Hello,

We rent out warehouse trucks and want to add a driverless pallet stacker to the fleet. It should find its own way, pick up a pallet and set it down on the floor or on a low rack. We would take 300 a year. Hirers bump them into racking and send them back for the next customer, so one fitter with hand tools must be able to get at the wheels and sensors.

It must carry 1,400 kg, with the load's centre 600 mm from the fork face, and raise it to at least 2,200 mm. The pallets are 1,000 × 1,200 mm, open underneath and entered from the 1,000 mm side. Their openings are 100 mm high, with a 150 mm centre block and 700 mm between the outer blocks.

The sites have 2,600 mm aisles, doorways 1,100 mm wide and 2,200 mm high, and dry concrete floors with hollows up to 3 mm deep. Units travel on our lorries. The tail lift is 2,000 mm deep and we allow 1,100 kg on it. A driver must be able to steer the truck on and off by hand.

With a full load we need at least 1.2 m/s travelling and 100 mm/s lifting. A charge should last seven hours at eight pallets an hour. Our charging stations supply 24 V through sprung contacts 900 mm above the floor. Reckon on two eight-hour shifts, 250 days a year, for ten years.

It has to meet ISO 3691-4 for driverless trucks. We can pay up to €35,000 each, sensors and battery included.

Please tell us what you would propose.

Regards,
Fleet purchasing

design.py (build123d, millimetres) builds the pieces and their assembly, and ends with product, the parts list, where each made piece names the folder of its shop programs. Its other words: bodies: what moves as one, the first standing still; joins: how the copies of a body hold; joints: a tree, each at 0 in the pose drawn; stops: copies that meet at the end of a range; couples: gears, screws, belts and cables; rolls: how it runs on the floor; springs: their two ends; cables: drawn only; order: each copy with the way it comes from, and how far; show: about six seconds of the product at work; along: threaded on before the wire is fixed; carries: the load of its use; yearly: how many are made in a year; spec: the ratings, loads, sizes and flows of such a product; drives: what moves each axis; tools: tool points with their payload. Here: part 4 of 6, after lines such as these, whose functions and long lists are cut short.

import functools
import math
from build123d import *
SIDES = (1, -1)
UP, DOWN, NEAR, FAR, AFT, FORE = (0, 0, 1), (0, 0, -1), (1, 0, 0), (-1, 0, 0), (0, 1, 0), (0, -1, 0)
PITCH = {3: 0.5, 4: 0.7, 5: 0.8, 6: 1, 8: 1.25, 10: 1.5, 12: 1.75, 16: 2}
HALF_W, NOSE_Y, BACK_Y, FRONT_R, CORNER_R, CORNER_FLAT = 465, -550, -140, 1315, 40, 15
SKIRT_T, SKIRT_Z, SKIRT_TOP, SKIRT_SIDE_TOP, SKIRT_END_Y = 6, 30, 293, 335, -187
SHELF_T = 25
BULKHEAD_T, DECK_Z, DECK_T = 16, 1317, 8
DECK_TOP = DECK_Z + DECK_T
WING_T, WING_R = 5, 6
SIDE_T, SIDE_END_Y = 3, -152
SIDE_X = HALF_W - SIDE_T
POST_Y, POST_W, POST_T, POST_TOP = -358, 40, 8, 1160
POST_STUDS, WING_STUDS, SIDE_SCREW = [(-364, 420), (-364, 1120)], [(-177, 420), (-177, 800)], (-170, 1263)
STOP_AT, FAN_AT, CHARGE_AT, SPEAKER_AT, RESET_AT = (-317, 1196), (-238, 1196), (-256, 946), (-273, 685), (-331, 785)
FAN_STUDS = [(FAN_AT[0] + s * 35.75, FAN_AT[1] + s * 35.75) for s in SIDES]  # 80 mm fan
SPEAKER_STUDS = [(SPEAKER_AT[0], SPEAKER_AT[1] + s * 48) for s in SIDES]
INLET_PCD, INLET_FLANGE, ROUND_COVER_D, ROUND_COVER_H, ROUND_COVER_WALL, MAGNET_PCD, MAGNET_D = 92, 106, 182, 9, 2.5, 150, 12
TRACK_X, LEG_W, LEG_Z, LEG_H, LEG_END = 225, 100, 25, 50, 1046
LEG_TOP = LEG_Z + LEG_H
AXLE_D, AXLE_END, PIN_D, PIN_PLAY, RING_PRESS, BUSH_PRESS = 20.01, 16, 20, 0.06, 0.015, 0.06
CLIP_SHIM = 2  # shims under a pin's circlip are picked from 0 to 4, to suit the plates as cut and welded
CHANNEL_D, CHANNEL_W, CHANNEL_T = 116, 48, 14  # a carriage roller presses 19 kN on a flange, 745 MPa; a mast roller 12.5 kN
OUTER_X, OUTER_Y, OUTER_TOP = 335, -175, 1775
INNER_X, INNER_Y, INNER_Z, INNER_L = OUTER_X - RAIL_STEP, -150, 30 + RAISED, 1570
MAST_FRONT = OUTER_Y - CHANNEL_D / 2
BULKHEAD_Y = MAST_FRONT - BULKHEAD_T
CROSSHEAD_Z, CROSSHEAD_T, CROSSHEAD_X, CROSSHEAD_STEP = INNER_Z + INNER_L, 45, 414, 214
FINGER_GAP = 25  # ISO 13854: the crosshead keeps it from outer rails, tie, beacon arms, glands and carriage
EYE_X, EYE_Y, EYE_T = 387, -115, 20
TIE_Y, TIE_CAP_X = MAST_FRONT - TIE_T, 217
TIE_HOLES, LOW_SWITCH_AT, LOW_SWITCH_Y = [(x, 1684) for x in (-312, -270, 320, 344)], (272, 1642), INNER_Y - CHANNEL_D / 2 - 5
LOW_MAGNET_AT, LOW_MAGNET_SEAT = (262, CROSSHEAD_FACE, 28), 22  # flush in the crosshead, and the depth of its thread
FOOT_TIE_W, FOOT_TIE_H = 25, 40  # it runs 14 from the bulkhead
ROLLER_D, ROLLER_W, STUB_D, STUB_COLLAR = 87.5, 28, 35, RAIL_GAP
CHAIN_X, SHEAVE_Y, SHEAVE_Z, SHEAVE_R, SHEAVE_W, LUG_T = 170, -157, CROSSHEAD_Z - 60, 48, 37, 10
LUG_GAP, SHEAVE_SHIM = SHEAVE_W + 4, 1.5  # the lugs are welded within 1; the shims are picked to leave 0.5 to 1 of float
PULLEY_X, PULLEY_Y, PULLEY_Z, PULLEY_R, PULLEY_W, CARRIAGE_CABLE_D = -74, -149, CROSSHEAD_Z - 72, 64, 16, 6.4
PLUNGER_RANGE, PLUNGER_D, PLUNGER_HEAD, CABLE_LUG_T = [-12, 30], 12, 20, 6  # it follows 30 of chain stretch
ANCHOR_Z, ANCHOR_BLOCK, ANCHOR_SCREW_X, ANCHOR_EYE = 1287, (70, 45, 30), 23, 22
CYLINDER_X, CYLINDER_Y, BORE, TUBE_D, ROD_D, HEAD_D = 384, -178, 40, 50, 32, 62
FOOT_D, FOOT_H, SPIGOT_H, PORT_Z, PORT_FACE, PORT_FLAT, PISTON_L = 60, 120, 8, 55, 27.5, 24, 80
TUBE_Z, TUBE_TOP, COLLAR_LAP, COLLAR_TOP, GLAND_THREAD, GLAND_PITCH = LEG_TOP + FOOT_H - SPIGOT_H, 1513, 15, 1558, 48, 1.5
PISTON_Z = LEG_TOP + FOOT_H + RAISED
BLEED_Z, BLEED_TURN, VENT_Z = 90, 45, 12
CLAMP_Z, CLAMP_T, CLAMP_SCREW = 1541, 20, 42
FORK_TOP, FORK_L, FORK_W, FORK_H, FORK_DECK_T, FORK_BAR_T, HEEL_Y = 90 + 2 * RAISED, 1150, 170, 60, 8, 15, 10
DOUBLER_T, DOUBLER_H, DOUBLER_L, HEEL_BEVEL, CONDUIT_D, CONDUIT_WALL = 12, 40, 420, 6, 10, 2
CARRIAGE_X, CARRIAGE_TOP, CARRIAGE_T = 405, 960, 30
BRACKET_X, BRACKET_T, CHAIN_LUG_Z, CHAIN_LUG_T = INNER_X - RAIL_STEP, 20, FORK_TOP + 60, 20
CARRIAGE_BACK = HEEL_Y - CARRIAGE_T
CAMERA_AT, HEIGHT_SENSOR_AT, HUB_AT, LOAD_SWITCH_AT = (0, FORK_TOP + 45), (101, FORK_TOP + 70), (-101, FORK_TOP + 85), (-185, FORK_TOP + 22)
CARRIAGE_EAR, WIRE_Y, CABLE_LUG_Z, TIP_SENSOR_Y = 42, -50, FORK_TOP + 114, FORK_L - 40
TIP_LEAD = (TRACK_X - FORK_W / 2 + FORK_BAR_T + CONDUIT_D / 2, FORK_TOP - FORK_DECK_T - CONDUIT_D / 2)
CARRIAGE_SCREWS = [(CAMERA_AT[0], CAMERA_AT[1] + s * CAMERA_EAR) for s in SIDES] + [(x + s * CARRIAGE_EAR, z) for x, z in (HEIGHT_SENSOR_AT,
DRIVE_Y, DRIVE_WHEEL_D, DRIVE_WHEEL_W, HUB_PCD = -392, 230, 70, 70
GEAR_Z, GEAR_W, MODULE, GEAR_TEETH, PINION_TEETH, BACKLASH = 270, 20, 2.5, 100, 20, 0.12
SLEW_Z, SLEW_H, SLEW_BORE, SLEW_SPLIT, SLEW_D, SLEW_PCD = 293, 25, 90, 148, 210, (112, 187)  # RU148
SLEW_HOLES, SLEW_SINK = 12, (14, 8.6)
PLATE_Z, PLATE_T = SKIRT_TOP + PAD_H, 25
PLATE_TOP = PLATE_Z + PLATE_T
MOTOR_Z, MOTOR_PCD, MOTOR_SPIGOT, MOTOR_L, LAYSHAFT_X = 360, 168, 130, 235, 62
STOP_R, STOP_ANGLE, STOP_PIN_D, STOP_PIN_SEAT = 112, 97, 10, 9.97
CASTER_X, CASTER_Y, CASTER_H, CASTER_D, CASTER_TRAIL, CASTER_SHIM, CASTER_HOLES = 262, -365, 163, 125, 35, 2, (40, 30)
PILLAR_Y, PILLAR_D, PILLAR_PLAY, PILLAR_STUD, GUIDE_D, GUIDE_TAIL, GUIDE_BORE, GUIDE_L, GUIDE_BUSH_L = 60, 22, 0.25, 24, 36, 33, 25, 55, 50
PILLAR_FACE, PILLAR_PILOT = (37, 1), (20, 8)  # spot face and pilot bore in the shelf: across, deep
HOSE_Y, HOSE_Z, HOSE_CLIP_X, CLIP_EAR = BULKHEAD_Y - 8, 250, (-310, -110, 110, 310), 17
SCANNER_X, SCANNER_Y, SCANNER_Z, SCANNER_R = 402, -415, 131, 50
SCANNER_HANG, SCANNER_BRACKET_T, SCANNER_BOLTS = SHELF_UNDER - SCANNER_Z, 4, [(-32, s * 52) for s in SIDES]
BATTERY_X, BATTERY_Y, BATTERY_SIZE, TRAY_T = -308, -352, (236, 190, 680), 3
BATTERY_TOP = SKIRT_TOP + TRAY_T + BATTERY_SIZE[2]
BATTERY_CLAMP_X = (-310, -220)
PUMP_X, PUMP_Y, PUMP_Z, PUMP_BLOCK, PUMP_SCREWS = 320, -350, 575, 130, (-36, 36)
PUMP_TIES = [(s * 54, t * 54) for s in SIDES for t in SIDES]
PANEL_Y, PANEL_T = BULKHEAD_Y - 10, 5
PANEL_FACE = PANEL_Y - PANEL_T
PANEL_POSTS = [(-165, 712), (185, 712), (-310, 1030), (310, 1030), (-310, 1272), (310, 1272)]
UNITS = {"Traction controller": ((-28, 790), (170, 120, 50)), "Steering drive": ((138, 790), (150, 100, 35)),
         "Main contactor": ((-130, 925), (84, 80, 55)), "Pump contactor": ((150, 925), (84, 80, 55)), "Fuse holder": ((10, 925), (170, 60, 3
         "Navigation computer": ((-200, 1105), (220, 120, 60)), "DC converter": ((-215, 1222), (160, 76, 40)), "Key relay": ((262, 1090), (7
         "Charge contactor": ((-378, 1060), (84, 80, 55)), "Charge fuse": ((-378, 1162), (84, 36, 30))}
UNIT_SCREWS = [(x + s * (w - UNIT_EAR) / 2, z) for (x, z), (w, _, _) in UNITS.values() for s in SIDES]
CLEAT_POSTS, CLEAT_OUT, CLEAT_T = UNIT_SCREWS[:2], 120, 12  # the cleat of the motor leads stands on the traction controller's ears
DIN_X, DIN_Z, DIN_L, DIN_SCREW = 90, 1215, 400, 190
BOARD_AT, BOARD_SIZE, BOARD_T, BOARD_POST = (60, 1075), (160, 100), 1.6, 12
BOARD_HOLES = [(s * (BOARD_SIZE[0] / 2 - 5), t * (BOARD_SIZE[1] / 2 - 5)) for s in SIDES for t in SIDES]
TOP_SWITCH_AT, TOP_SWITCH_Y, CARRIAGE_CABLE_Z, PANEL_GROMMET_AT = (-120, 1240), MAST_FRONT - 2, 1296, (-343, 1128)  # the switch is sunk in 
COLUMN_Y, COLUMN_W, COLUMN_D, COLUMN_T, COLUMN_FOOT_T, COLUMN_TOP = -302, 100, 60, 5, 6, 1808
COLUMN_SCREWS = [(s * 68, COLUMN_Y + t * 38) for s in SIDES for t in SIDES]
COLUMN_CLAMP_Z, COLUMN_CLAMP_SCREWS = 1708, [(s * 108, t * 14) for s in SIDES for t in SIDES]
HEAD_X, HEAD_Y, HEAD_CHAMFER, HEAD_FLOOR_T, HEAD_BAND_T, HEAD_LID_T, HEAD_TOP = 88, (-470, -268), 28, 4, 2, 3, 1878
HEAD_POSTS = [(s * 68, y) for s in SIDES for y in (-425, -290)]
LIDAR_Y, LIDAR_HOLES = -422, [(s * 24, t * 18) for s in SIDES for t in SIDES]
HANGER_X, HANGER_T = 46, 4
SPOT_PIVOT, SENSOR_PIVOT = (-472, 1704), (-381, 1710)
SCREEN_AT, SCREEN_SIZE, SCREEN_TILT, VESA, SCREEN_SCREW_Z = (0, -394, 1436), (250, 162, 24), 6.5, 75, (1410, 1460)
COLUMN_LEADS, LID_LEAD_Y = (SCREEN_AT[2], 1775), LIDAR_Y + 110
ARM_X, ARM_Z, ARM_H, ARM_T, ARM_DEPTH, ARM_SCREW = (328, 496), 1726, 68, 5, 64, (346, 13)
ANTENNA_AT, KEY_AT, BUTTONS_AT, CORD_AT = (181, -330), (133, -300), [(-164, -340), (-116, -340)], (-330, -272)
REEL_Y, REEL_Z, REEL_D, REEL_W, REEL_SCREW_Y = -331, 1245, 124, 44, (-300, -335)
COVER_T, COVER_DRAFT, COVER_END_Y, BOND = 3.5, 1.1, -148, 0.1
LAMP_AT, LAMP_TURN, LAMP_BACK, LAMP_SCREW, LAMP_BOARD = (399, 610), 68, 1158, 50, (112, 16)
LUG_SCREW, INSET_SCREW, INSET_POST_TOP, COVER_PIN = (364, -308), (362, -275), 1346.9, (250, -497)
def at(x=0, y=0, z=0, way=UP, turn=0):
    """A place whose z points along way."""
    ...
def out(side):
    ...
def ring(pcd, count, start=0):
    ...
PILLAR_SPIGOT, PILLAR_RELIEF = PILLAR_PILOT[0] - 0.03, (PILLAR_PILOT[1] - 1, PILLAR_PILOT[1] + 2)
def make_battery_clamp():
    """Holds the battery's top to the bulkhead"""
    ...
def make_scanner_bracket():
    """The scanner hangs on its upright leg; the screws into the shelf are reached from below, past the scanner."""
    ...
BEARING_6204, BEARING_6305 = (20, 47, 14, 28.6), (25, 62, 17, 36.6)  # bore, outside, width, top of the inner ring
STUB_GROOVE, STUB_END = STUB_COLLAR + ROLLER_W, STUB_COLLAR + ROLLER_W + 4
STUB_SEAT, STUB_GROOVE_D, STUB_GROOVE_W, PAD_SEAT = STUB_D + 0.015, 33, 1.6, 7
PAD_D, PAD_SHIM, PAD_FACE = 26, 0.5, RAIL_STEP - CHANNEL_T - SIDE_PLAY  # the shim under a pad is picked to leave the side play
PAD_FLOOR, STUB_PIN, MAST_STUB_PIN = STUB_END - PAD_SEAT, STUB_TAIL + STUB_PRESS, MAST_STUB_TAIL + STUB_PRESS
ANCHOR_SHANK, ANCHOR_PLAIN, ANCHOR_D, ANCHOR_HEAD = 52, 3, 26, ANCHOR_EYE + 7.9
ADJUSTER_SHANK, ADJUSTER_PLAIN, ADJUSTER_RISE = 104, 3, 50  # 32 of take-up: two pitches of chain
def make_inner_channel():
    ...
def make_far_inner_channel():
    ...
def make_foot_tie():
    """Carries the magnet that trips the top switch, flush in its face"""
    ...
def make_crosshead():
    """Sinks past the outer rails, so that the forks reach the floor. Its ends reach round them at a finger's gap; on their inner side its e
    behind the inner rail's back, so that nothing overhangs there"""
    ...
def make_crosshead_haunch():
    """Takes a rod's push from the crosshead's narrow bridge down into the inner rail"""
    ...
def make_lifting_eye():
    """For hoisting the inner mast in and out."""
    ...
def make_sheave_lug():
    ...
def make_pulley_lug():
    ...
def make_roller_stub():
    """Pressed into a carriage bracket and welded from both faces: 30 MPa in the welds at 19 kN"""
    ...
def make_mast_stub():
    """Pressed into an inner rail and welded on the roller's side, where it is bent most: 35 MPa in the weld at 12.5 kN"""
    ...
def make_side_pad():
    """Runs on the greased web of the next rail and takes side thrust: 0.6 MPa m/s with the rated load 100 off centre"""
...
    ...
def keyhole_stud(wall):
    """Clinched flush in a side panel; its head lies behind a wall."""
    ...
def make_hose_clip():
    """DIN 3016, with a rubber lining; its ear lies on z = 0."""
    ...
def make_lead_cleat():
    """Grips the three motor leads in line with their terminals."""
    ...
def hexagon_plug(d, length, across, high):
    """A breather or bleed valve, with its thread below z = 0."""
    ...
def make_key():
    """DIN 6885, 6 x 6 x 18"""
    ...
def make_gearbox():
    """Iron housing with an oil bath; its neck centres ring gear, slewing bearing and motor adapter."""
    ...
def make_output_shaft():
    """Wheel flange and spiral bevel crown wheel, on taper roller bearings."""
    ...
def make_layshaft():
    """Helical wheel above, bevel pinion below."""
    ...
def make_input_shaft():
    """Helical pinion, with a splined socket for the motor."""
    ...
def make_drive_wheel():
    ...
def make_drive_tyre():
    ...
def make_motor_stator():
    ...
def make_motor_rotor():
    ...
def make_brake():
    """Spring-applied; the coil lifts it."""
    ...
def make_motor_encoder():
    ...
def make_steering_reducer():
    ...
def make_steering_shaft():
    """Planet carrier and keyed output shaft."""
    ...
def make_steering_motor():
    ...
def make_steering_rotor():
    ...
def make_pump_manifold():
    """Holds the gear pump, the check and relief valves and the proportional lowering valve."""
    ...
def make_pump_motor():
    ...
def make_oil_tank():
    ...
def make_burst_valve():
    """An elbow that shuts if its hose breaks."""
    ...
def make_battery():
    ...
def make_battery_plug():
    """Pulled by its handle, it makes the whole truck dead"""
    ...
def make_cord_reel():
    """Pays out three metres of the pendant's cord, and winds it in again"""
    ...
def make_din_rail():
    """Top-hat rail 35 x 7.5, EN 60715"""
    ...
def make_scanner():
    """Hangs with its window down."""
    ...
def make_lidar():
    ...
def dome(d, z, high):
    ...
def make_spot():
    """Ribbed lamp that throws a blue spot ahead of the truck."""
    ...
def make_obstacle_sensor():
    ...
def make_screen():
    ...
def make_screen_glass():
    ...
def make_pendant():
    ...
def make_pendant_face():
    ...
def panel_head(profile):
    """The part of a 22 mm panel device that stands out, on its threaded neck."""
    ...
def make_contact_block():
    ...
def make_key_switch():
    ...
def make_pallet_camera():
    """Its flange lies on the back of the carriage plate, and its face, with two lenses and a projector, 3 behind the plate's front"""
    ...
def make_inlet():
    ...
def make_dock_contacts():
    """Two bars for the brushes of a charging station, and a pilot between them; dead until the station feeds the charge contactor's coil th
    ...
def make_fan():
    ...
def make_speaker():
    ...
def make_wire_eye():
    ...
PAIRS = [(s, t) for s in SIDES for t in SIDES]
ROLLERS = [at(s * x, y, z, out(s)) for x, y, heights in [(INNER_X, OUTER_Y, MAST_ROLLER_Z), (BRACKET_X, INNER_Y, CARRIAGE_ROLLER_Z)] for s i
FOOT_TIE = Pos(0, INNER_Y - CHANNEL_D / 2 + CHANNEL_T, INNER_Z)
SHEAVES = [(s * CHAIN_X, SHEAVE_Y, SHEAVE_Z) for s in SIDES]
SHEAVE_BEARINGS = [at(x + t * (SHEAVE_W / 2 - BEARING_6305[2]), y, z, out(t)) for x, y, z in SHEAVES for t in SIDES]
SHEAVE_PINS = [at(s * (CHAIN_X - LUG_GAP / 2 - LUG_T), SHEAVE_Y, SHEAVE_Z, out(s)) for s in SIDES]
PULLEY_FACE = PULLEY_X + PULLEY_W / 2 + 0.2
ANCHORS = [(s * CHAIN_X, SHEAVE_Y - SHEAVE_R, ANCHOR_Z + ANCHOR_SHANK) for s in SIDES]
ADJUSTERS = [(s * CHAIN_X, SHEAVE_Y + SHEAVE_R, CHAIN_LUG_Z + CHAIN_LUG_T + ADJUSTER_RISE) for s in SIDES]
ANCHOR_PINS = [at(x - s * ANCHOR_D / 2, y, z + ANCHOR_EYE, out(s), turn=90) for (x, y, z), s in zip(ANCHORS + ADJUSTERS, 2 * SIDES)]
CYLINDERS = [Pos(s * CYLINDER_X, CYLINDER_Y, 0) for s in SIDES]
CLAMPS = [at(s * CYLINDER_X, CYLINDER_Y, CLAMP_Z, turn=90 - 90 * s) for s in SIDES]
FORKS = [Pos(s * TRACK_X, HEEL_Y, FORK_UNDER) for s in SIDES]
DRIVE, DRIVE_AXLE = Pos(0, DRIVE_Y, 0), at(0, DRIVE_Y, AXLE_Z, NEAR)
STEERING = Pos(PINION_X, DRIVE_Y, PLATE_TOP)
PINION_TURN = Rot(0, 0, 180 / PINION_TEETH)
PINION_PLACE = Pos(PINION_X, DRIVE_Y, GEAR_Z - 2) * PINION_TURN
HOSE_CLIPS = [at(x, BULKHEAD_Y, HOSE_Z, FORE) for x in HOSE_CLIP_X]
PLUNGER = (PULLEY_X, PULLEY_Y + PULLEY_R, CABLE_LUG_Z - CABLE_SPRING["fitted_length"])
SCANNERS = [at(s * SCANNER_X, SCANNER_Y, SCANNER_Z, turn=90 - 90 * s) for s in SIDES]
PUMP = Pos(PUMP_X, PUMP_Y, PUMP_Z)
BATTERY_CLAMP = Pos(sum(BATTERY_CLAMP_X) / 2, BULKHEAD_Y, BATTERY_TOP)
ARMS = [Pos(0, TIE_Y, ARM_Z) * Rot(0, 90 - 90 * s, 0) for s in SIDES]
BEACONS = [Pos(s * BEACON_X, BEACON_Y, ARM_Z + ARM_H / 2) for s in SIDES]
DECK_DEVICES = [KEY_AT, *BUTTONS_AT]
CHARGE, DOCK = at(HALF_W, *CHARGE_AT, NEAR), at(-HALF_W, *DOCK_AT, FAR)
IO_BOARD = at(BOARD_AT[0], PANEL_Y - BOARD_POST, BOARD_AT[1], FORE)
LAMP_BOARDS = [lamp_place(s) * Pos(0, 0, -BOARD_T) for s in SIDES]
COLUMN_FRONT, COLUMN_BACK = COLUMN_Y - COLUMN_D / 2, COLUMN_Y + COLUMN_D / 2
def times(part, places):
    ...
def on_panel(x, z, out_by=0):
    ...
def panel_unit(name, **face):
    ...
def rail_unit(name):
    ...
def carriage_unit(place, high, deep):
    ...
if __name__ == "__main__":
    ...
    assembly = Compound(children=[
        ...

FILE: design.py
        *times(cap_screw(8, 35), [DRIVE * at(x, y, SLEW_Z + SLEW_SINK[1], DOWN) for x, y in SLEW_BOLTS]),  # Slewing screw
        DRIVE * Pos(0, 0, GEAR_Z) * make_ring_gear(),  # Ring gear-1
        DRIVE * Pos(-STOP_R, 0, GEAR_Z + 3) * pin(STOP_PIN_D, 35),  # Gear stop pin-1
        DRIVE * Pos(0, 0, SLEW_Z + SLEW_H) * make_motor_adapter(),  # Motor adapter-1
        *times(cap_screw(8, 70), [DRIVE * Pos(x, y, SLEW_Z + SLEW_H + 10) for x, y in UNIT_BOLTS]),  # Gearbox screw
        DRIVE * make_gearbox(),  # Gearbox-1
        DRIVE * make_input_shaft(),  # Input shaft-1
        DRIVE * Pos(LAYSHAFT_X, 0, 0) * make_layshaft(),  # Layshaft-1
        DRIVE_AXLE * make_output_shaft(),  # Output shaft-1
        DRIVE_AXLE * make_drive_wheel(),  # Drive wheel-1
        DRIVE_AXLE * make_drive_tyre(),  # Drive tyre-1
        *times(cap_screw(10, 25), [DRIVE_AXLE * at(x, y, -15, DOWN) for x, y in ring(HUB_PCD, 5)]),  # Wheel bolt
        DRIVE * Pos(0, 0, MOTOR_Z) * make_motor_stator(),  # Traction stator-1
        DRIVE * Pos(0, 0, MOTOR_Z) * make_motor_rotor(),  # Traction rotor-1
        DRIVE * Pos(0, 0, MOTOR_Z + MOTOR_L) * make_brake(),  # Brake-1
        DRIVE * Pos(0, 0, MOTOR_Z + MOTOR_L + 0.5) * sleeve(20, 98, 8),  # Brake disc-1
        DRIVE * Pos(0, 0, MOTOR_Z + MOTOR_L + 50) * make_motor_encoder(),  # Traction encoder-1
        *times(cap_screw(8, 20), [DRIVE * Pos(x, y, MOTOR_Z + 10) for x, y in MOTOR_BOLTS]),  # Motor screw
        STEERING * make_steering_reducer(),  # Steering reducer-1
        STEERING * PINION_TURN * make_steering_shaft(),  # Steering shaft-1
        STEERING * make_steering_motor(),  # Steering stator-1
        STEERING * make_steering_rotor(),  # Steering rotor-1
        *times(cap_screw(6, 25), [STEERING * Pos(x, y, 10) for x, y in REDUCER_BOLTS]),  # Reducer screw
        PINION_PLACE * make_key(),  # Pinion key-1
        PINION_PLACE * make_pinion(),  # Pinion-1
        PINION_PLACE * Pos(0, 0, -3) * sleeve(6.6, 28, 3),  # Pinion washer-1
        PINION_PLACE * at(0, 0, -3, DOWN) * cap_screw(6, 16),  # Pinion screw-1

        *times(make_cylinder_foot(), [place * Pos(0, 0, LEG_TOP) for place in CYLINDERS]),  # Cylinder foot
        *times(make_cylinder_tube(), [place * Pos(0, 0, TUBE_Z) for place in CYLINDERS]),  # Cylinder tube
        *times(make_cylinder_collar(), [place * Pos(0, 0, TUBE_TOP) for place in CYLINDERS]),  # Cylinder collar
        *times(make_gland(), [place * Pos(0, 0, COLLAR_TOP) for place in CYLINDERS]),  # Gland
        *times(sleeve(ROD_D + 0.08, ROD_BUSH_D + BUSH_PRESS, ROD_BUSH_L), [place * Pos(0, 0, COLLAR_TOP + ROD_BUSH_Z) for place in CYLINDERS]),  # Rod bush
        *times(hexagon_plug(5, 5, 8, 8), [place * at(0, HEAD_D / 2, TUBE_TOP + VENT_Z, AFT) for place in CYLINDERS]),  # Breather
        *times(hexagon_plug(8, 9, 10, 14), [place * Rot(0, 0, BLEED_TURN) * at(0, -FOOT_D / 2, LEG_TOP + BLEED_Z, FORE) for place in CYLINDERS]),  # Bleed valve
        *times(sleeve(ROD_D - 0.6, 40.6, WIPER_H), [place * Pos(0, 0, COLLAR_TOP + GLAND_H - WIPER_H) for place in CYLINDERS]),  # Wiper
        *times(make_piston(), [place * Pos(0, 0, PISTON_Z) for place in CYLINDERS]),  # Piston
        *times(sleeve(SEAL_D, BORE + 1, SEAL_Z[1] - SEAL_Z[0] - 1), [place * Pos(0, 0, PISTON_Z + SEAL_Z[0] + 1) for place in CYLINDERS]),  # Piston seal
        *times(circlip(BAND_D, BORE - 0.08, BAND_Z[1] - BAND_Z[0]), [place * Pos(0, 0, PISTON_Z + BAND_Z[0]) for place in CYLINDERS]),  # Guide band
        *times(make_piston_rod(), [place * Pos(0, 0, PISTON_Z + PISTON_L) for place in CYLINDERS]),  # Piston rod
        *times(flat_screw(10, 70), [place * at(0, 0, LEG_Z, DOWN) for place in CYLINDERS]),  # Foot screw
        *times(solid_of(BALL_WASHER), [place * Pos(0, 0, ROD_TOP) for place in CYLINDERS]),  # Ball washer
        *times(solid_of(BALL_SEAT), [place * Pos(0, 0, ROD_TOP) for place in CYLINDERS]),  # Ball seat
        *times(sleeve(26, 44, ROD_SLIDER_T), [place * Pos(0, 0, ROD_TOP + ROD_SEAT_H) for place in CYLINDERS]),  # Thrust washer
        *times(make_rod_keeper(), [place * Pos(0, 0, ROD_TOP) for place in CYLINDERS]),  # Rod keeper
        *times(flat_screw(10, 80), [place * Pos(0, 0, ROD_TOP + KEEPER_TOP) for place in CYLINDERS]),  # Rod screw
        *times(make_burst_valve(), [place * at(0, -PORT_FACE, LEG_TOP + PORT_Z, FORE) for place in CYLINDERS]),  # Burst valve
        *times(make_cylinder_cap(), CLAMPS),  # Cylinder cap
        *times(cap_screw(8, 30), [place * at(15, t * CLAMP_SCREW, 0, NEAR) for place in CLAMPS for t in SIDES]),  # Cap screw
        PUMP * make_pump_manifold(),  # Pump manifold-1
        PUMP * make_pump_motor(),  # Pump motor-1
        PUMP * make_oil_tank(),  # Oil tank-1
        *times(cap_screw(6, 100), [PUMP * Pos(x, y, 84) for x, y in PUMP_TIES]),  # Pump tie screw
        *times(cap_screw(10, 25), [PUMP * at(-PUMP_BLOCK / 2 - 8, y, 35, FAR) for y in PUMP_SCREWS]),  # Pump screw
        *times(make_hose_clip(), HOSE_CLIPS),  # Hose clip
        *times(button_screw(6, 12), [place * Pos(0, -CLIP_EAR, 2) for place in HOSE_CLIPS]),  # Clip screw

        at(INNER_X, INNER_Y, INNER_Z, turn=90) * make_inner_channel(),  # Inner channel-1
        at(-INNER_X, INNER_Y, INNER_Z, turn=-90) * make_far_inner_channel(),  # Far inner channel-1
        FOOT_TIE * make_foot_tie(),  # Foot tie-1
        *times(set_screw(12, 20), [FOOT_TIE * at(TOP_SWITCH_AT[0], -FOOT_TIE_W, FOOT_TIE_H / 2, FORE), Pos(0, 0, CROSSHEAD_Z) * at(*LOW_MAGNET_AT, FORE)]),  # Switch magnet
        Pos(0, 0, CROSSHEAD_Z) * make_crosshead(),  # Crosshead-1
        *times(make_crosshead_haunch(), [at(0, OUTER_Y + CHANNEL_D / 2 + FINGER_GAP + CROSSHEAD_T / 2, CROSSHEAD_Z, turn=90 - 90 * s) for s in SIDES]),  # Crosshead haunch
        *times(make_lifting_eye(), [Pos(s * EYE_X, EYE_Y, CROSSHEAD_Z + CROSSHEAD_T) for s in SIDES]),  # Lifting eye
        *times(make_sheave_lug(), [Pos(x + t * (LUG_GAP + LUG_T) / 2, y, z) for x, y, z in SHEAVES for t in SIDES]),  # Sheave lug
        Pos(PULLEY_FACE + LUG_T / 2, PULLEY_Y, PULLEY_Z) * make_pulley_lug(),  # Pulley lug-1
        *times(make_mast_stub(), ROLLERS[:4]),  # Mast stub
        *times(make_roller_stub(), ROLLERS[4:]),  # Roller stub
        *times(sleeve(STUB_D, 48, ROLLER_W), [place * Pos(0, 0, STUB_COLLAR) for place in ROLLERS]),  # Roller inner
        *times(sleeve(48.6, ROLLER_D, ROLLER_W), [place * Pos(0, 0, STUB_COLLAR) for place in ROLLERS]),  # Roller outer
        *times(circlip(STUB_GROOVE_D, 41, 1.5), [place * Pos(0, 0, STUB_GROOVE + 0.05) for place in ROLLERS]),  # Roller circlip
        *times(sleeve(18.1, 25, PAD_SHIM), [place * Pos(0, 0, PAD_FLOOR) for place in ROLLERS]),  # Pad shim
        *times(make_side_pad(), ROLLERS),  # Side pad
        *times(make_sheave(), [at(*p, NEAR) for p in SHEAVES]),  # Sheave
        *times(inner_ring(BEARING_6305), SHEAVE_BEARINGS),  # Sheave bearing inner
        *times(outer_ring(BEARING_6305), SHEAVE_BEARINGS),  # Sheave bearing outer
        *times(sleeve(25.1, 33, SHEAVE_SHIM), [place * Pos(0, 0, BEARING_6305[2]) for place in SHEAVE_BEARINGS]),  # Sheave shim
        *times(sleeve(25.1, 33, 3), [at(x - 1.5, y, z, NEAR) for x, y, z in SHEAVES]),  # Sheave spacer
        *times(make_sheave_pin(), SHEAVE_PINS),  # Sheave pin
        *times(sleeve(25.1, 35, CLIP_SHIM), [place * Pos(0, 0, LUG_GAP + 2 * LUG_T) for place in SHEAVE_PINS]),  # Sheave pin shim
        *times(circlip(23.9, 30, 1.2), [place * Pos(0, 0, LUG_GAP + 2 * LUG_T + CLIP_SHIM + 0.25) for place in SHEAVE_PINS]),  # Sheave circlip
        at(PULLEY_X, PULLEY_Y, PULLEY_Z, NEAR) * make_cable_pulley(),  # Cable pulley-1
        at(PULLEY_FACE, PULLEY_Y, PULLEY_Z, FAR) * solid_of([(0, -12), (10, -12), (10, 0), (12, 0), (12, PULLEY_W + 0.4),
                                                                 (18, PULLEY_W + 0.4), (18, PULLEY_W + 8), (0, PULLEY_W + 8)]),  # Pulley screw-1
        *times(make_anchor_block(), [Pos(s * CHAIN_X, MAST_FRONT, ANCHOR_Z) for s in SIDES]),  # Anchor block
        *times(cap_screw(12, 40), [at(s * CHAIN_X + t * ANCHOR_SCREW_X, BULKHEAD_Y, ANCHOR_Z + ANCHOR_BLOCK[2] / 2, FORE) for s, t in PAIRS]),  # Anchor screw
        *times(make_chain_anchor(), [Pos(*p) for p in ANCHORS]),  # Chain anchor
        *times(nut(16), [Pos(x, y, ANCHOR_Z + ANCHOR_BLOCK[2]) for x, y, _ in ANCHORS]),  # Anchor nut
        *times(make_chain_adjuster(), [Pos(*p) for p in ADJUSTERS]),  # Chain adjuster
        *times(nut(16), [Pos(x, y, CHAIN_LUG_Z + z) for z in (-NUT[16][1], -2 * NUT[16][1], CHAIN_LUG_T) for x, y, _ in ADJUSTERS]),  # Adjuster nut
        *times(make_chain_end(), [Pos(x, y, z + ANCHOR_EYE) for x, y, z in ANCHORS + ADJUSTERS]),  # Chain end
        *times(make_anchor_pin(), ANCHOR_PINS),  # Anchor pin
        *times(circlip(5, 11, 0.7), [place * Pos(0, 0, ANCHOR_D + 0.22) for place in ANCHOR_PINS]),  # Anchor clip
        at(TOP_SWITCH_AT[0], TOP_SWITCH_Y, TOP_SWITCH_AT[1], FORE) * barrel_sensor(),  # Top switch-1
        at(LOW_SWITCH_AT[0], LOW_SWITCH_Y, LOW_SWITCH_AT[1], FORE) * barrel_sensor(),  # Low switch-1
        at(PULLEY_X, BULKHEAD_Y, CARRIAGE_CABLE_Z, FORE) * cable_gland(),  # Bulkhead gland-1

        Pos(0, HEEL_Y, 0) * make_carriage_plate(),  # Carriage plate-1
        Pos(BRACKET_X - BRACKET_T / 2, 0, 0) * make_carriage_bracket(),  # Carriage bracket-1
        Pos(BRACKET_T / 2 - BRACKET_X, 0, 0) * make_far_carriage_bracket(),  # Far carriage bracket-1
        *times(make_chain_lug(), [Pos(s * CHAIN_X, 0, CHAIN_LUG_Z + CHAIN_LUG_T / 2) * Rot(0, 90 - 90 * s, 0) for s in SIDES]),  # Chain lug
        Pos(PULLEY_X, 0, CABLE_LUG_Z) * make_cable_lug(),  # Cable lug-1
        Pos(*PLUNGER) * make_cable_spring(),  # Cable spring-1
        Pos(*PLUNGER) * make_cable_plunger(),  # Cable plunger-1
        Pos(*PLUNGER) * Pos(0, 0, PLUNGER_GROOVE) * circlip(11.5, 16, 1),  # Plunger circlip-1
        Pos(*PLUNGER) * at(0, 0, -PLUNGER_HEAD, DOWN) * cable_gland(),  # Carriage gland-1
        *times(make_fork_deck(), FORKS),  # Fork deck
        *times(make_fork_bar(), [place * Pos(t * (FORK_W - FORK_BAR_T) / 2, 0, 0) for place in FORKS for t in SIDES]),  # Fork bar
        *times(make_fork_doubler(), [place * Pos(t * ((FORK_W - DOUBLER_T) / 2 - FORK_BAR_T), 0, -FORK_BAR_H) for place in FORKS for t in SIDES]),  # Fork doubler

        *times(make_heel_cheek(), [place * Pos(t * FORK_W / 2, 0, FORK_DECK_T - FORK_H / 2) * Rot(0, 90 - 90 * t, 0) for place in FORKS for t in SIDES]),  # Heel cheek
        *times(make_fork_conduit(), [at(s * TIP_LEAD[0], HEEL_Y, TIP_LEAD[1], AFT) for s in SIDES]),  # Fork conduit
        *times(make_fork_nose(), FORKS),  # Fork nose
        *times(make_tip_tab(), [place * Pos(0, TIP_SENSOR_Y, 0) for place in FORKS]),  # Tip tab
        *times(barrel_sensor(), [place * at(0, TIP_SENSOR_Y + 28, -FORK_NOSE_H / 2, FORE) for place in FORKS]),  # Tip sensor
        *times(nut(12), [place * at(0, TIP_SENSOR_Y - 6, -FORK_NOSE_H / 2, FORE) for place in FORKS]
               + [DRIVE * Pos(-STOP_R - 2, 0, PLATE_TOP)]
               + [at(x, y, z, FORE) for (x, z), y in [(TOP_SWITCH_AT, BULKHEAD_Y), (LOAD_SWITCH_AT, CARRIAGE_BACK), (LOW_SWITCH_AT, TIE_Y)]]),  # Sensor nut
        at(CAMERA_AT[0], CARRIAGE_BACK, CAMERA_AT[1], AFT) * make_pallet_camera(),  # Pallet camera-1
        carriage_unit(HEIGHT_SENSOR_AT, 70, 60),  # Height sensor-1
        carriage_unit(HUB_AT, 40, 28),  # Sensor hub-1
        at(LOAD_SWITCH_AT[0], HEEL_Y - 2, LOAD_SWITCH_AT[1], FORE) * barrel_sensor(),  # Load switch-1
        *times(cap_screw(5, 12), [at(x, CARRIAGE_BACK - 3, z, FORE) for x, z in CARRIAGE_SCREWS]),  # Carriage screw
        Pos(HEIGHT_SENSOR_AT[0], WIRE_Y, LEG_TOP) * make_wire_eye(),  # Wire eye-1

        *times(make_scanner_bracket(), SCANNERS),  # Scanner bracket
        *times(make_scanner(), SCANNERS),  # Scanner
        *times(solid_of([(0, 0), (66, 0), (80, 36), (0, 36)]), SCANNERS),  # Scanner window
        *times(button_screw(5, 12), [place * at(-SCANNER_R - SCANNER_BRACKET_T, t * 18, 72, FAR) for place in SCANNERS for t in SIDES]),  # Scanner screw
        *times(cap_screw(6, 12), [place * at(x, y, SCANNER_HANG - SCANNER_BRACKET_T, DOWN) for place in SCANNERS for x, y in SCANNER_BOLTS]),  # Bracket screw
        Pos(BATTERY_X, BATTERY_Y, SKIRT_TOP + TRAY_T) * make_battery(),  # Battery-1
        Pos(BATTERY_X, BATTERY_Y, BATTERY_TOP) * make_battery_plug(),  # Battery plug-1
        BATTERY_CLAMP * make_battery_clamp(),  # Battery clamp-1
        *times(cap_screw(8, 16), [Pos(x, BULKHEAD_Y - 40, BATTERY_TOP + 4) for x in BATTERY_CLAMP_X]
               + [at(x, BULKHEAD_Y - 4, BATTERY_TOP + 24, FORE) for x in BATTERY_CLAMP_X]),  # Battery screw
        *times(spacer(6, 10, BULKHEAD_Y - PANEL_Y, 10), [at(x, BULKHEAD_Y, z, FORE) for x, z in PANEL_POSTS]),  # Panel spacer
        Pos(0, PANEL_Y, 0) * make_electrical_panel(),  # Electrical panel-1
        *times(button_screw(6, 12), [on_panel(x, z) for x, z in PANEL_POSTS]),  # Panel screw
        panel_unit("Traction controller", studs=5),  # Traction controller-1
        panel_unit("Steering drive", fins=8),  # Steering drive-1
        panel_unit("Main contactor", studs=2),  # Main contactor-1
        panel_unit("Pump contactor", studs=2),  # Pump contactor-1
        panel_unit("Fuse holder", studs=6),  # Fuse holder-1
        panel_unit("Navigation computer", fins=14),  # Navigation computer-1
        panel_unit("DC converter", fins=9),  # DC converter-1
        panel_unit("Key relay", studs=2),  # Key relay-1
        panel_unit("Charge contactor", studs=2),  # Charge contactor-1
        panel_unit("Charge fuse", studs=2),  # Charge fuse-1
        at(PANEL_GROMMET_AT[0], PANEL_FACE, PANEL_GROMMET_AT[1], AFT) * grommet(20, PANEL_T, 15),  # Panel grommet-1
        *times(cap_screw(5, 8), [on_panel(x, z, 3) for x, z in UNIT_SCREWS[2:]] + [on_panel(DIN_X + s * DIN_SCREW, DIN_Z, 1) for s in SIDES]),  # Unit screw
        *times(spacer(5, 8, CLEAT_OUT, 8), [on_panel(x, z, 3) for x, z in CLEAT_POSTS]),  # Cleat spacer
        on_panel(*UNITS["Traction controller"][0], 3 + CLEAT_OUT) * make_lead_cleat(),  # Lead cleat-1
        *times(cap_screw(5, 20), [on_panel(x, z, 3 + CLEAT_OUT + CLEAT_T) for x, z in CLEAT_POSTS]),  # Cleat screw
        on_panel(DIN_X, DIN_Z) * make_din_rail(),  # DIN rail-1
        rail_unit("Safety controller"),  # Safety controller-1
        rail_unit("Ethernet switch"),  # Ethernet switch-1
        rail_unit("Radio"),  # Radio-1
        rail_unit("Terminal row"),  # Terminal row-1
        *times(sleeve(3, 4.2, BOARD_POST), [IO_BOARD * Pos(x, y, -BOARD_POST) for x, y in BOARD_HOLES]),  # Board standoff
        IO_BOARD * make_io_board(),  # IO board-1
        *times(cap_screw(3, 8), [IO_BOARD * Pos(x, y, BOARD_T) for x, y in BOARD_HOLES]),  # Board screw

        Pos(0, COLUMN_Y, DECK_TOP) * make_column_foot(),  # Column foot-1
        Pos(0, COLUMN_Y, 0) * make_column(),  # Column-1
        *times(grommet(20, COLUMN_T, 15), [at(0, COLUMN_FRONT, z, AFT) for z in COLUMN_LEADS]),  # Column grommet
        Pos(0, 0, COLUMN_TOP) * make_head_floor(),  # Head floor-1
        *times(cap_screw(8, 16), [Pos(x, y, DECK_TOP + COLUMN_FOOT_T) for x, y in COLUMN_SCREWS]),  # Column screw
        Pos(0, COLUMN_Y, COLUMN_CLAMP_Z) * make_column_clamp(),  # Column clamp-1
        *times(button_screw(5, 10), [at(x, COLUMN_BACK - 4, COLUMN_CLAMP_Z + z, FORE) for x, z in COLUMN_CLAMP_SCREWS]),  # Clamp screw
        Pos(0, 0, HEAD_FLOOR_TOP) * make_head_band(),  # Head band-1
        Pos(0, HEAD_Y[1], HEAD_FLOOR_TOP) * make_head_back(),  # Head back-1
        *times(spacer(4, 7, HEAD_INSIDE_H, HEAD_FLOOR_T), [Pos(x, y, HEAD_FLOOR_TOP) for x, y in HEAD_POSTS]),  # Head spacer
        Pos(0, 0, HEAD_TOP - HEAD_LID_T) * make_head_lid(),  # Head lid-1
        at(0, LID_LEAD_Y, HEAD_TOP, DOWN) * grommet(14, HEAD_LID_T, 8),  # Lid grommet-1
        *times(button_screw(4, 10), [Pos(x, y, HEAD_TOP) for x, y in HEAD_POSTS]),  # Lid screw
        Pos(0, LIDAR_Y, HEAD_TOP) * make_lidar(),  # Lidar-1
        Pos(0, LIDAR_Y, HEAD_TOP) * dome(46, 37, 25),  # Lidar dome-1
        *times(cap_screw(3, 8), [at(x, LIDAR_Y + y, HEAD_TOP - HEAD_LID_T, DOWN) for x, y in LIDAR_HOLES]),  # Lidar screw
        *times(make_sensor_cheek(), [Pos(s * (HANGER_X + HANGER_T / 2), 0, 0) for s in SIDES]),  # Sensor cheek
        *times(button_screw(6, 12), [at(s * (HANGER_X + HANGER_T), *pivot, out(s)) for pivot in (SPOT_PIVOT, SENSOR_PIVOT) for s in SIDES]),  # Hanger screw
        Pos(0, *SPOT_PIVOT) * make_spot(),  # Spot-1
        Pos(0, *SENSOR_PIVOT) * make_obstacle_sensor(),  # Obstacle sensor-1
        SCREEN * make_screen(),  # Screen-1
        SCREEN * make_screen_glass(),  # Screen glass-1
        SCREEN * make_screen_bracket(),  # Screen bracket-1
        *times(button_screw(4, 10), [SCREEN * at(s * VESA / 2, t * VESA / 2, -SCREEN_SIZE[2] - 3, DOWN) for s, t in PAIRS]),  # VESA screw
        *times(button_screw(5, 10), [at(s * (COLUMN_W / 2 + 3), COLUMN_Y, z, out(s)) for s in SIDES for z in SCREEN_SCREW_Z]),  # Screen screw
        *times(make_beacon_arm(), ARMS),  # Beacon arm
        *times(button_screw(6, 12), [at(s * ARM_SCREW[0], TIE_Y - ARM_T, ARM_Z + t * ARM_SCREW[1], FORE) for s, t in PAIRS]),  # Arm screw
        *times(panel_head([(36, 0), (36, 5), (50, 7), (50, 18), (0, 18)]), BEACONS),  # Beacon
        *times(dome(50, 18, 29), BEACONS),  # Beacon lens
        Pos(*KEY_AT, DECK_TOP) * make_key_switch(),  # Key switch-1
        *times(panel_head([(29, 0), (29, 14), (22, 15), (22, 20), (0, 20)]), [Pos(x, y, DECK_TOP) for x, y in BUTTONS_AT]),  # Push button
        *times(nut(22), [place * at(0, 0, -ARM_T, DOWN) for place in BEACONS] + [at(x, y, DECK_Z, DOWN) for x, y in DECK_DEVICES]),  # Neck nut
        Pos(*ANTENNA_AT, DECK_TOP) * solid_of([(0, -14), (10, -14), (10, 0), (18, 0), (18, 22), (13, 26), (7, 147), (0, 147)]),  # Antenna-1
        at(*CORD_AT, DECK_TOP, DOWN) * grommet(16, DECK_T, 10),  # Cord guide-1
        Pos(CORD_AT[0], 0, 0) * make_cord_reel(),  # Cord reel-1
        *times(button_screw(5, 16), [Pos(CORD_AT[0], y, DECK_TOP) for y in REEL_SCREW_Y]),  # Reel screw
        PENDANT * make_pendant(),  # Pendant-1
        PENDANT * make_pendant_face(),  # Pendant face-1
        PENDANT * at(0, -16, 62, FORE) * solid_of([(0, 0), (18, 0), (18, 8), (30, 8), (30, 17), (24, 21), (0, 22)]),  # Pendant stop-1

        Pos(SIDE_X, 0, 0) * make_near_side_panel(),  # Near side panel-1
        Pos(-SIDE_X, 0, 0) * make_far_side_panel(),  # Far side panel-1
        *times(keyhole_stud(POST_T), [at(s * HALF_W, y, z, out(-s)) for s in SIDES for y, z in POST_STUDS]),  # Panel stud
        *times(keyhole_stud(WING_T), [at(s * HALF_W, y, z, out(-s)) for s in SIDES for y, z in WING_STUDS]),  # Wing stud
        *times(button_screw(5, 10), [at(s * HALF_W, *SIDE_SCREW, out(s)) for s in SIDES]),  # Side screw
        *times(solid_of([(22.4, 0), (62, 0), (62, 3), (58, 5), (22.4, 5)]), [at(s * HALF_W, *STOP_AT, out(s)) for s in SIDES]),  # Stop collar
        *times(panel_head([(28, 0), (28, 10), (40, 12), (40, 24), (32, 28), (0, 29)]), [at(s * (HALF_W + 5), *STOP_AT, out(s)) for s in SIDES]),  # Stop button
        *times(make_contact_block(), [at(s * SIDE_X, *STOP_AT, out(-s)) for s in SIDES]),  # Stop contacts
        *times(pin(4, 35), [at(HALF_W, y, z, FAR) for y, z in FAN_STUDS]),  # Fan stud
        *times(pin(4, 12), [at(HALF_W, y, z, FAR) for y, z in SPEAKER_STUDS]),  # Speaker stud
        at(SIDE_X, *FAN_AT, FAR) * make_fan(),  # Fan-1
        at(SIDE_X, *SPEAKER_AT, FAR) * make_speaker(),  # Speaker-1
        *times(lock_nut(4), [at(SIDE_X - t, y, z, FAR) for t, studs in [(25, FAN_STUDS), (3, SPEAKER_STUDS)] for y, z in studs]),  # Fan nut
        CHARGE * make_inlet(),  # Charging inlet-1
        DOCK * make_dock_contacts(),  # Dock contacts-1
        *times(button_screw(4, 12), [place * Pos(x, y, 3) for place in (CHARGE, DOCK) for x, y in ring(INLET_PCD, 4, 45)]),  # Inlet screw
        *times(lock_nut(4), [place * at(x, y, -SIDE_T, DOWN) for place in (CHARGE, DOCK) for x, y in ring(INLET_PCD, 4, 45)]),  # Inlet nut
        CHARGE * make_round_cover(),  # Round cover-1
        *times(solid_of([(0, 0), (MAGNET_D, 0), (MAGNET_D, 3), (0, 3)]), [CHARGE * Pos(x, y, 0) for x, y in ring(MAGNET_PCD, 3, 90)]),  # Cover magnet
        Pos() * make_front_cover(),  # Front cover-1
        Pos() * make_near_lens(),  # Near lens-1
        Pos() * make_far_lens(),  # Far lens-1
        *times(make_lamp_board(), LAMP_BOARDS),  # Lamp board
        *times(tapping_screw(2.9, 9.5), [place * at(t * LAMP_SCREW, 0, 0, DOWN) for place in LAMP_BOARDS for t in SIDES]),  # Lamp screw
        Pos() * make_near_cover_lug(),  # Near cover lug-1
        Pos() * make_far_cover_lug(),  # Far cover lug-1
        Pos() * make_near_cover_foot(),  # Near cover foot-1
        Pos() * make_far_cover_foot(),  # Far cover foot-1
        *times(cap_screw(6, 8), [Pos(s * COVER_PIN[0], COVER_PIN[1], SKIRT_TOP) for s in SIDES]),  # Cover peg
        *times(sleeve(6.4, 18, 1.6), [Pos(s * LUG_SCREW[0], LUG_SCREW[1], DECK_TOP + 6) for s in SIDES]),  # Lug washer
        *times(button_screw(6, 16), [Pos(s * LUG_SCREW[0], LUG_SCREW[1], DECK_TOP + 7.6) for s in SIDES]),  # Lug screw
        Pos() * make_top_inset(),  # Top inset-1
        Pos() * make_inset_tab(),  # Inset tab-1
        *times(tapping_screw(4.2, 16), [Pos(s * INSET_SCREW[0], INSET_SCREW[1], INSET_POST_TOP + COVER_T + 0.3) for s in SIDES]),  # Inset screw
    ])


# ---------------------------------------------------------------- product

GREY, PALE, TURQUOISE, YELLOW, DARK = "#767779 paint", "#c4c5c7 paint", "#2bd0cf paint", "#e3c234 plastic", "#2b2d30 plastic"
S235, S355, DC01, DX51D = "mild steel S235", "structural steel S355", "steel DC01", "galvanised steel DX51D"
C45, ALLOY, HARD, IRON, ACETAL = "steel C45", "alloy steel 42CrMo4", "bearing steel 100Cr6", "ductile iron", "acetal (POM)"
BRONZE = "phosphor bronze"


def made(material, finish, *names, **more):
    return {name: {"folder": name.lower().replace(" ", "_"), "material": material, "finish": finish, **more} for name in names}


def bought(name, material, finish, grams, **more):
    return {"bought": name, "material": material, "finish": finish, "grams": grams, **more}


def standard(name, *pieces):
    return {piece: {"bought": name} for piece in pieces}


def thread(male, d, start, way, length, pitch=None):
    return {"male": male, "d": d, "pitch": pitch or PITCH[d], "from": list(start), "to": [p + w * length for p, w in zip(start, way)]}


def tapped(points, way, d, depth):
    return [thread(False, d, p, way, depth) for p in points]


def copies(name, *numbers):
    return [f"{name}-{k}" for k in numbers]


def first(name, count):
    return copies(name, *range(1, count + 1))


def one(*names):
    return [f"{name}-1" for name in names]


def nth(k, *names):
    return [f"{name}-{k}" for name in names]


def join(kind, piece, *others):
    return [[piece, other, kind] for other in others]


def put(names, way=None, travel=80, **more):
    return {"put": [names] if isinstance(names, str) else names, **({"from": list(way), "travel": travel} if way else {}), **more}


def each(names, way, travel=80):
    return [put(name, way, travel) for name in names]


def group(name, way, travel, *steps, **more):
    return [{"group": name, "steps": list(steps)}, put("@" + name, way, travel, **more)]


def hinge(name, on, place, axis, **more):
    return {"name": name, "type": "hinge", "on": on, "moves": name, "at": list(place), "axis": list(axis), **more}


GEARBOX = "helical-bevel drive gearbox 28:1, oil bath, taper roller output"
MOTOR = "AC traction motor 24 V 1.5 kW with 16 N m spring brake and safety encoder"
SERVO = "steering servo 24 V 400 W with absolute safety encoder and 40:1 planetary gearbox"
POWER_UNIT = "hydraulic power unit 24 V 3 kW, 8.7 l/min, relief 160 bar, proportional lowering valve, 7 l tank"
CASTER, SLEWING, ROLLER = "swivel castor 125 x 50, polyurethane", "sealed crossed roller slewing bearing RU148", "sealed full-complement mast roller bearing 35 x 87.5 x 28, C0 70 kN"
SCANNER, LIDAR, TOUCHSCREEN = "safety laser scanner 24 V 4 W", "3D dome lidar 7 W, PoE", "touchscreen 10 inch 24 V 12 W"
TEACH, LAMP, STOP = "manual control pendant 24 V with joystick and emergency stop", "green LED beacon 24 V 2 W", "emergency stop switch 22 mm, two contacts"
BATTERY, SHEAVE_BEARING = "LiFePO4 battery 24 V 200 Ah with BMS, protection, thermistors and pull-off connector", "sealed ball bearing 6305, 25 x 62 x 17, C0 11.6 kN"
BARREL = [thread(True, 12, (0, 0, 0), UP, 40, 1)]
NECK = [thread(True, 22, (0, 0, 0), DOWN, 18, 1.5)]
PIVOT_THREADS = [thread(False, 6, (s * HANGER_X, 0, 0), out(-s), 12) for s in SIDES]

PIECES = {
    **made(S355, PALE, "Leg", "Leg toe", "Leg cheek", "Fork deck", "Fork bar", "Fork doubler", "Heel cheek", "Fork nose", "Tip tab"), **made(S235, PALE, "Fork conduit"),
    **made(S355, GREY, "Base beam", "Outer channel", "Mast gusset", "Beam knee", "Top tie", "Inner channel", "Far inner channel", "Crosshead haunch",
           "Lifting eye", "Sheave lug", "Pulley lug", "Roller stub", "Mast stub", "Caster guide", "Carriage bracket", "Far carriage bracket", "Chain lug", "Cable lug",
           "Cylinder foot", "Cylinder tube", "Cylinder saddle", "Cylinder cap"),
    **made(S355, GREY, "Crosshead", threads=[thread(False, 12, LOW_MAGNET_AT, AFT, LOW_MAGNET_SEAT, 1)]),
    **made(S355, GREY, "Foot tie", threads=[thread(False, 12, (TOP_SWITCH_AT[0], 0, FOOT_TIE_H / 2), FORE, FOOT_TIE_W, 1)]),
    **made(S355, GREY, "Carriage plate", threads=[thread(False, 12, (LOAD_SWITCH_AT[0], 0, LOAD_SWITCH_AT[1]), FORE, CARRIAGE_T, 1)]),
    **made(S235, GREY, "Bulkhead", threads=[thread(False, d, (x, 0, z), AFT, BULKHEAD_T, pitch) for d, pitch, (x, z) in [(12, 1, TOP_SWITCH_AT), (16, 1.5, (PULLEY_X, CARRIAGE_CABLE_Z))]]),
    **made(S235, GREY, "Switch tab", threads=[thread(False, 12, (LOW_SWITCH_AT[0], 0, LOW_SWITCH_AT[1]), AFT, 6, 1)]),
    **made(S235, GREY, "Shelf", threads=tapped([(s * CASTER_X, CASTER_Y + t * PILLAR_Y, 0) for s, t in PAIRS], DOWN, 16, SHELF_T - PILLAR_PILOT[1])),
    **made(S235, GREY, "Tie box", "Tie cap", "Tie pad", "Shoe block", "Holder pad", "Pendant holder", "Near wing", "Far wing", "Caster slide", "Drive pad", "Pump bracket",
           "Skirt", "Skirt lug", "Scanner pocket", "Pocket hanger",
           "Bumper rail", "Post foot", "Side post", "Deck", "Battery tray", "Battery clamp", "Scanner bracket", "Column", "Column foot", "Column clamp", "Head floor", "Sensor cheek",
           "Beacon arm"),
    **made(DC01, GREY, "Head band", "Head back", "Head lid", "Screen bracket", "Near side panel", "Far side panel"),
    **made(S355, "zinc steel", "Rocker plate", "Motor adapter"), **made(S355, "steel", "Wheel hub"),
    **made(S355, "zinc steel", "Anchor block", threads=tapped([(0, SHEAVE_Y - SHEAVE_R - MAST_FRONT, 0)], UP, 16, ANCHOR_BLOCK[2])),
    **made(S355, "zinc steel", "Drive plate", threads=[thread(False, 12, (-STOP_R - 2, 0, 0), UP, PLATE_T, 1)]),
    **made("spring steel", "zinc steel", "Caster spring", "Cable spring"),
    **made(ALLOY, "blackened steel", "Caster pillar", threads=[thread(True, 16, (0, 0, PILLAR_RELIEF[1]), UP, PILLAR_STUD - PILLAR_RELIEF[1])]),
    **made(S235, "zinc steel", "Electrical panel"), **made(DX51D, "zinc steel", "Caster shim", "Shoe shim"),
    **made(C45, "zinc steel", "Wheel axle", "Sheave", "Rod keeper"),
    **made(ALLOY, "blackened steel", "Pivot pin", "Sheave pin", "Ring gear", "Pinion"),
    **made(ALLOY, "blackened steel", "Chain anchor", threads=[thread(True, 16, (0, 0, -ANCHOR_SHANK), UP, ANCHOR_SHANK - ANCHOR_PLAIN)]),
    **made(ALLOY, "blackened steel", "Chain adjuster", threads=[thread(True, 16, (0, 0, -ADJUSTER_SHANK), UP, ADJUSTER_SHANK - ADJUSTER_PLAIN)]),
    **made(C45, "steel", "Piston", threads=[thread(True, 16, (0, 0, PISTON_L + 4), UP, STUD_L - 4)]),
    # hard-chromed bar, hardened in its skin only and tapped in its soft core
    **made("hardened shaft steel", "steel", "Piston rod", threads=[thread(False, 16, (0, 0, 0), UP, STUD_L + 5)]),
    **made(IRON, "blackened steel", "Gland", threads=[thread(True, GLAND_THREAD, (0, 0, -4), DOWN, GLAND_THREAD_L - 4, GLAND_PITCH)]),
    **made(S355, GREY, "Cylinder collar", threads=[thread(False, GLAND_THREAD, (0, 0, COLLAR_L), DOWN, COLLAR_L - COLLAR_THREAD_END, GLAND_PITCH)]),
    **made(ACETAL, "black plastic", "Cable pulley"), **made(BRONZE, "bronze", "Side pad", "Guide shoe"),
    **made(C45, "zinc steel", "Cable plunger", threads=[thread(False, 16, (0, 0, -PLUNGER_HEAD), UP, 10.5, 1.5)]),
    **made("TPU", "#d3a23c plastic", "Wheel tyre"),
    **made("ABS", TURQUOISE, "Front cover", "Top inset"),
    **made("ABS", "black plastic", "Near cover lug", "Far cover lug", "Near cover foot", "Far cover foot", "Inset tab"),
    **made("ABS", "#767779 plastic", "Round cover"),
    **made("PC", "white plastic", "Near lens", "Far lens"),
    **made("FR4", "green", "IO board"), **made("FR4", "white", "Lamp board"),

    # Screws, pillars and piston studs go in with medium threadlocker; nuts on studs have nylon inserts, and the chains' bolts have lock nuts.
    **standard("BEARING 6204", "Wheel bearing inner", "Wheel bearing outer"),
    **standard("ISO4762 M3x8", "Board screw", "Lidar screw"), **standard("ISO4762 M5x8", "Unit screw"), **standard("ISO4762 M5x12", "Carriage screw"),
    **standard("ISO4762 M6x8", "Cover peg"), **standard("ISO4762 M6x16", "Pinion screw"), **standard("ISO4762 M6x25", "Reducer screw"), **standard("ISO4762 M6x100", "Pump tie screw"),
    **standard("ISO4762 M8x16", "Column screw", "Pillar screw", "Battery screw"), **standard("ISO4762 M8x20", "Motor screw", "Caster screw"), **standard("ISO4762 M5x20", "Cleat screw"),
    **standard("ISO4762 M8x30", "Cap screw"), **standard("ISO4762 M8x35", "Slewing screw"), **standard("ISO4762 M8x40", "Shoe screw"), **standard("ISO4762 M8x70", "Gearbox screw"),
    **standard("ISO4762 M10x25", "Wheel bolt", "Pump screw"), **standard("ISO4762 M12x40", "Anchor screw", "Drive plate screw"),
    **standard("ISO7380 M4x12", "Inlet screw"), **standard("ISO7380 M4x10", "Lid screw", "VESA screw"),
    **standard("ISO7380 M5x10", "Side screw", "Clamp screw", "Screen screw", "Holder screw"),
    **standard("ISO7380 M5x12", "Scanner screw"), **standard("ISO7380 M6x12", "Panel screw", "Hanger screw", "Arm screw", "Clip screw"), **standard("ISO7380 M5x16", "Reel screw"),
    **standard("ISO7380 M6x16", "Lug screw"), **standard("ISO4762 M6x12", "Bracket screw"), **standard("ISO10642 M10x70", "Foot screw"),
    **standard("ISO10642 M8x18", "Rocker stop"), **standard("ISO10642 M8x20", "Skirt screw"),
    **standard("ISO10642 M10x80", "Rod screw"), **standard("ISO4026 M6x16", "Pivot set screw"), **standard("TAPPING 2.9x9.5", "Lamp screw"), **standard("TAPPING 4.2x16", "Inset screw"),
    **standard("ISO10511 M4", "Fan nut", "Inlet nut"), **standard("ISO4032 M16", "Anchor nut", "Adjuster nut"), **standard("MAGNET 12x3", "Cover magnet"),
    **standard("DIN6799 5", "Anchor clip"), **standard("STANDOFF M3x12", "Board standoff"),
    "Fan stud": {"bought": "STUD M4x35", "finish": GREY}, "Speaker stud": {"bought": "STUD M4x12", "finish": GREY},

    "Panel stud": bought("self-clinching keyhole stud 8 for an 8 mm wall", "steel", GREY, 6), "Wing stud": bought("self-clinching keyhole stud 8 for a 5 mm wall", "steel", GREY, 5),
    "Sheave bearing inner": bought(SHEAVE_BEARING, "steel", "steel", 70), "Sheave bearing outer": bought(SHEAVE_BEARING, "steel", "steel", 160),
    "Chain end": bought("end links of a leaf chain LH1044 of 103 pitches", "steel", "blackened steel", 80),
    "Guide bush": bought("PTFE-lined dry bush 22 x 25 x 50", "steel", "steel", 38), "Rod bush": bought("PTFE-lined dry bush 32 x 36 x 30", "steel", "steel", 46),
    "Thrust washer": bought("PTFE-faced thrust washer 26 x 44 x 1.5", "steel", "steel", 11),
    "Ball washer": bought("spherical washer DIN 6319 C 17", "steel", "blackened steel", 13), "Ball seat": bought("conical seat DIN 6319 G 19", "steel", "blackened steel", 52),
    "Pillar washer": bought("shaft end washer 8.4 x 32 x 3", "steel", "zinc steel", 18),
    "Breather": bought("sintered breather filter M5", "brass", "brass", 3, threads=[thread(True, 5, (0, 0, 0), DOWN, 5)]),
    "Bleed valve": bought("bleed valve M8 with sealing thread, 250 bar", "steel", "zinc steel", 10, threads=[thread(True, 8, (0, 0, 0), DOWN, 9)]),
    "Hose clip": bought("rubber-lined clip DIN 3016, 13 mm", "steel", "zinc steel", 10),
    "Lead cleat": bought("cable cleat for three 10 mm leads", "PA6", DARK, 50),
    "Cleat spacer": bought("hexagon spacer M5 x 120", "steel", "zinc steel", 50, threads=[thread(True, 5, (0, 0, 0), DOWN, 8), thread(False, 5, (0, 0, CLEAT_OUT), DOWN, 12.5)]),
    "Gear stop pin": bought("hardened dowel pin ISO 8734 10 x 35", HARD, "steel", 21),
    "Steering stop": bought("hardened dowel pin ISO 8734 10 x 40", HARD, "steel", 24),

    "Anchor pin": bought("hardened clevis pin for leaf chain LH1044", HARD, "steel", 8),
    "Pad shim": bought("shim washer DIN 988 18 x 25 x 0.5", "steel", "steel", 0.9),
    "Pivot shim": bought("shim washers DIN 988 20 x 28, picked, 2 in all", "steel", "steel", 4.7),
    "Sheave pin shim": bought("shim washers DIN 988 25 x 35, picked, 2 in all", "steel", "steel", 7.3),
    "Wheel shim": bought("shim washer DIN 988 20 x 28 x 1", "steel", "steel", 2),
    "Sheave shim": bought("shim washers 25 x 33, picked, 1.5 in all", "steel", "steel", 4.2),
    "Sheave spacer": bought("spacer washer 25 x 33 x 3", "steel", "steel", 8),
    "Pinion washer": bought("shaft end washer 6.6 x 28 x 3", "steel", "zinc steel", 14),
    "Lug washer": bought("large washer ISO 7093 M6", "steel", "zinc steel", 3),
    "Column grommet": bought("grommet for a 20 mm hole", "rubber EPDM", "black rubber", 2),
    "Panel grommet": bought("grommet for a 20 mm hole", "rubber EPDM", "black rubber", 2),
    "Lid grommet": bought("grommet for a 14 mm hole", "rubber EPDM", "black rubber", 1),
    "Cord guide": bought("long grommet for a 16 mm hole", "rubber EPDM", "black rubber", 3),
    "Bulkhead gland": {"bought": "GLAND M16", "finish": DARK}, "Carriage gland": {"bought": "GLAND M16", "finish": DARK},
    "Plunger circlip": bought("circlip DIN 471 12", "spring steel", "blackened steel", 0.5, flexible=True),
    "Pivot circlip": bought("circlip DIN 471 20", "spring steel", "blackened steel", 1.3, flexible=True),
    "Sheave circlip": bought("circlip DIN 471 25", "spring steel", "blackened steel", 1.9, flexible=True),
    "Roller circlip": bought("circlip DIN 471 35", "spring steel", "blackened steel", 4, flexible=True),
    "Pinion key": bought("parallel key DIN 6885 6 x 6 x 18", "steel", "steel", 5),
    "Pulley screw": bought("shoulder screw 12 x 16, M10", "steel", "blackened steel", 35, threads=[thread(True, 10, (0, 0, 0), DOWN, 12)]),
    "Wire eye": bought("eye screw M6", "steel", "zinc steel", 15, threads=[thread(True, 6, (0, 0, 0), DOWN, 11)]),
    "Panel spacer": bought("hexagon spacer M6 x 10", "steel", "zinc steel", 7, threads=[thread(True, 6, (0, 0, 0), DOWN, 10), thread(False, 6, (0, 0, 10), DOWN, 8)]),
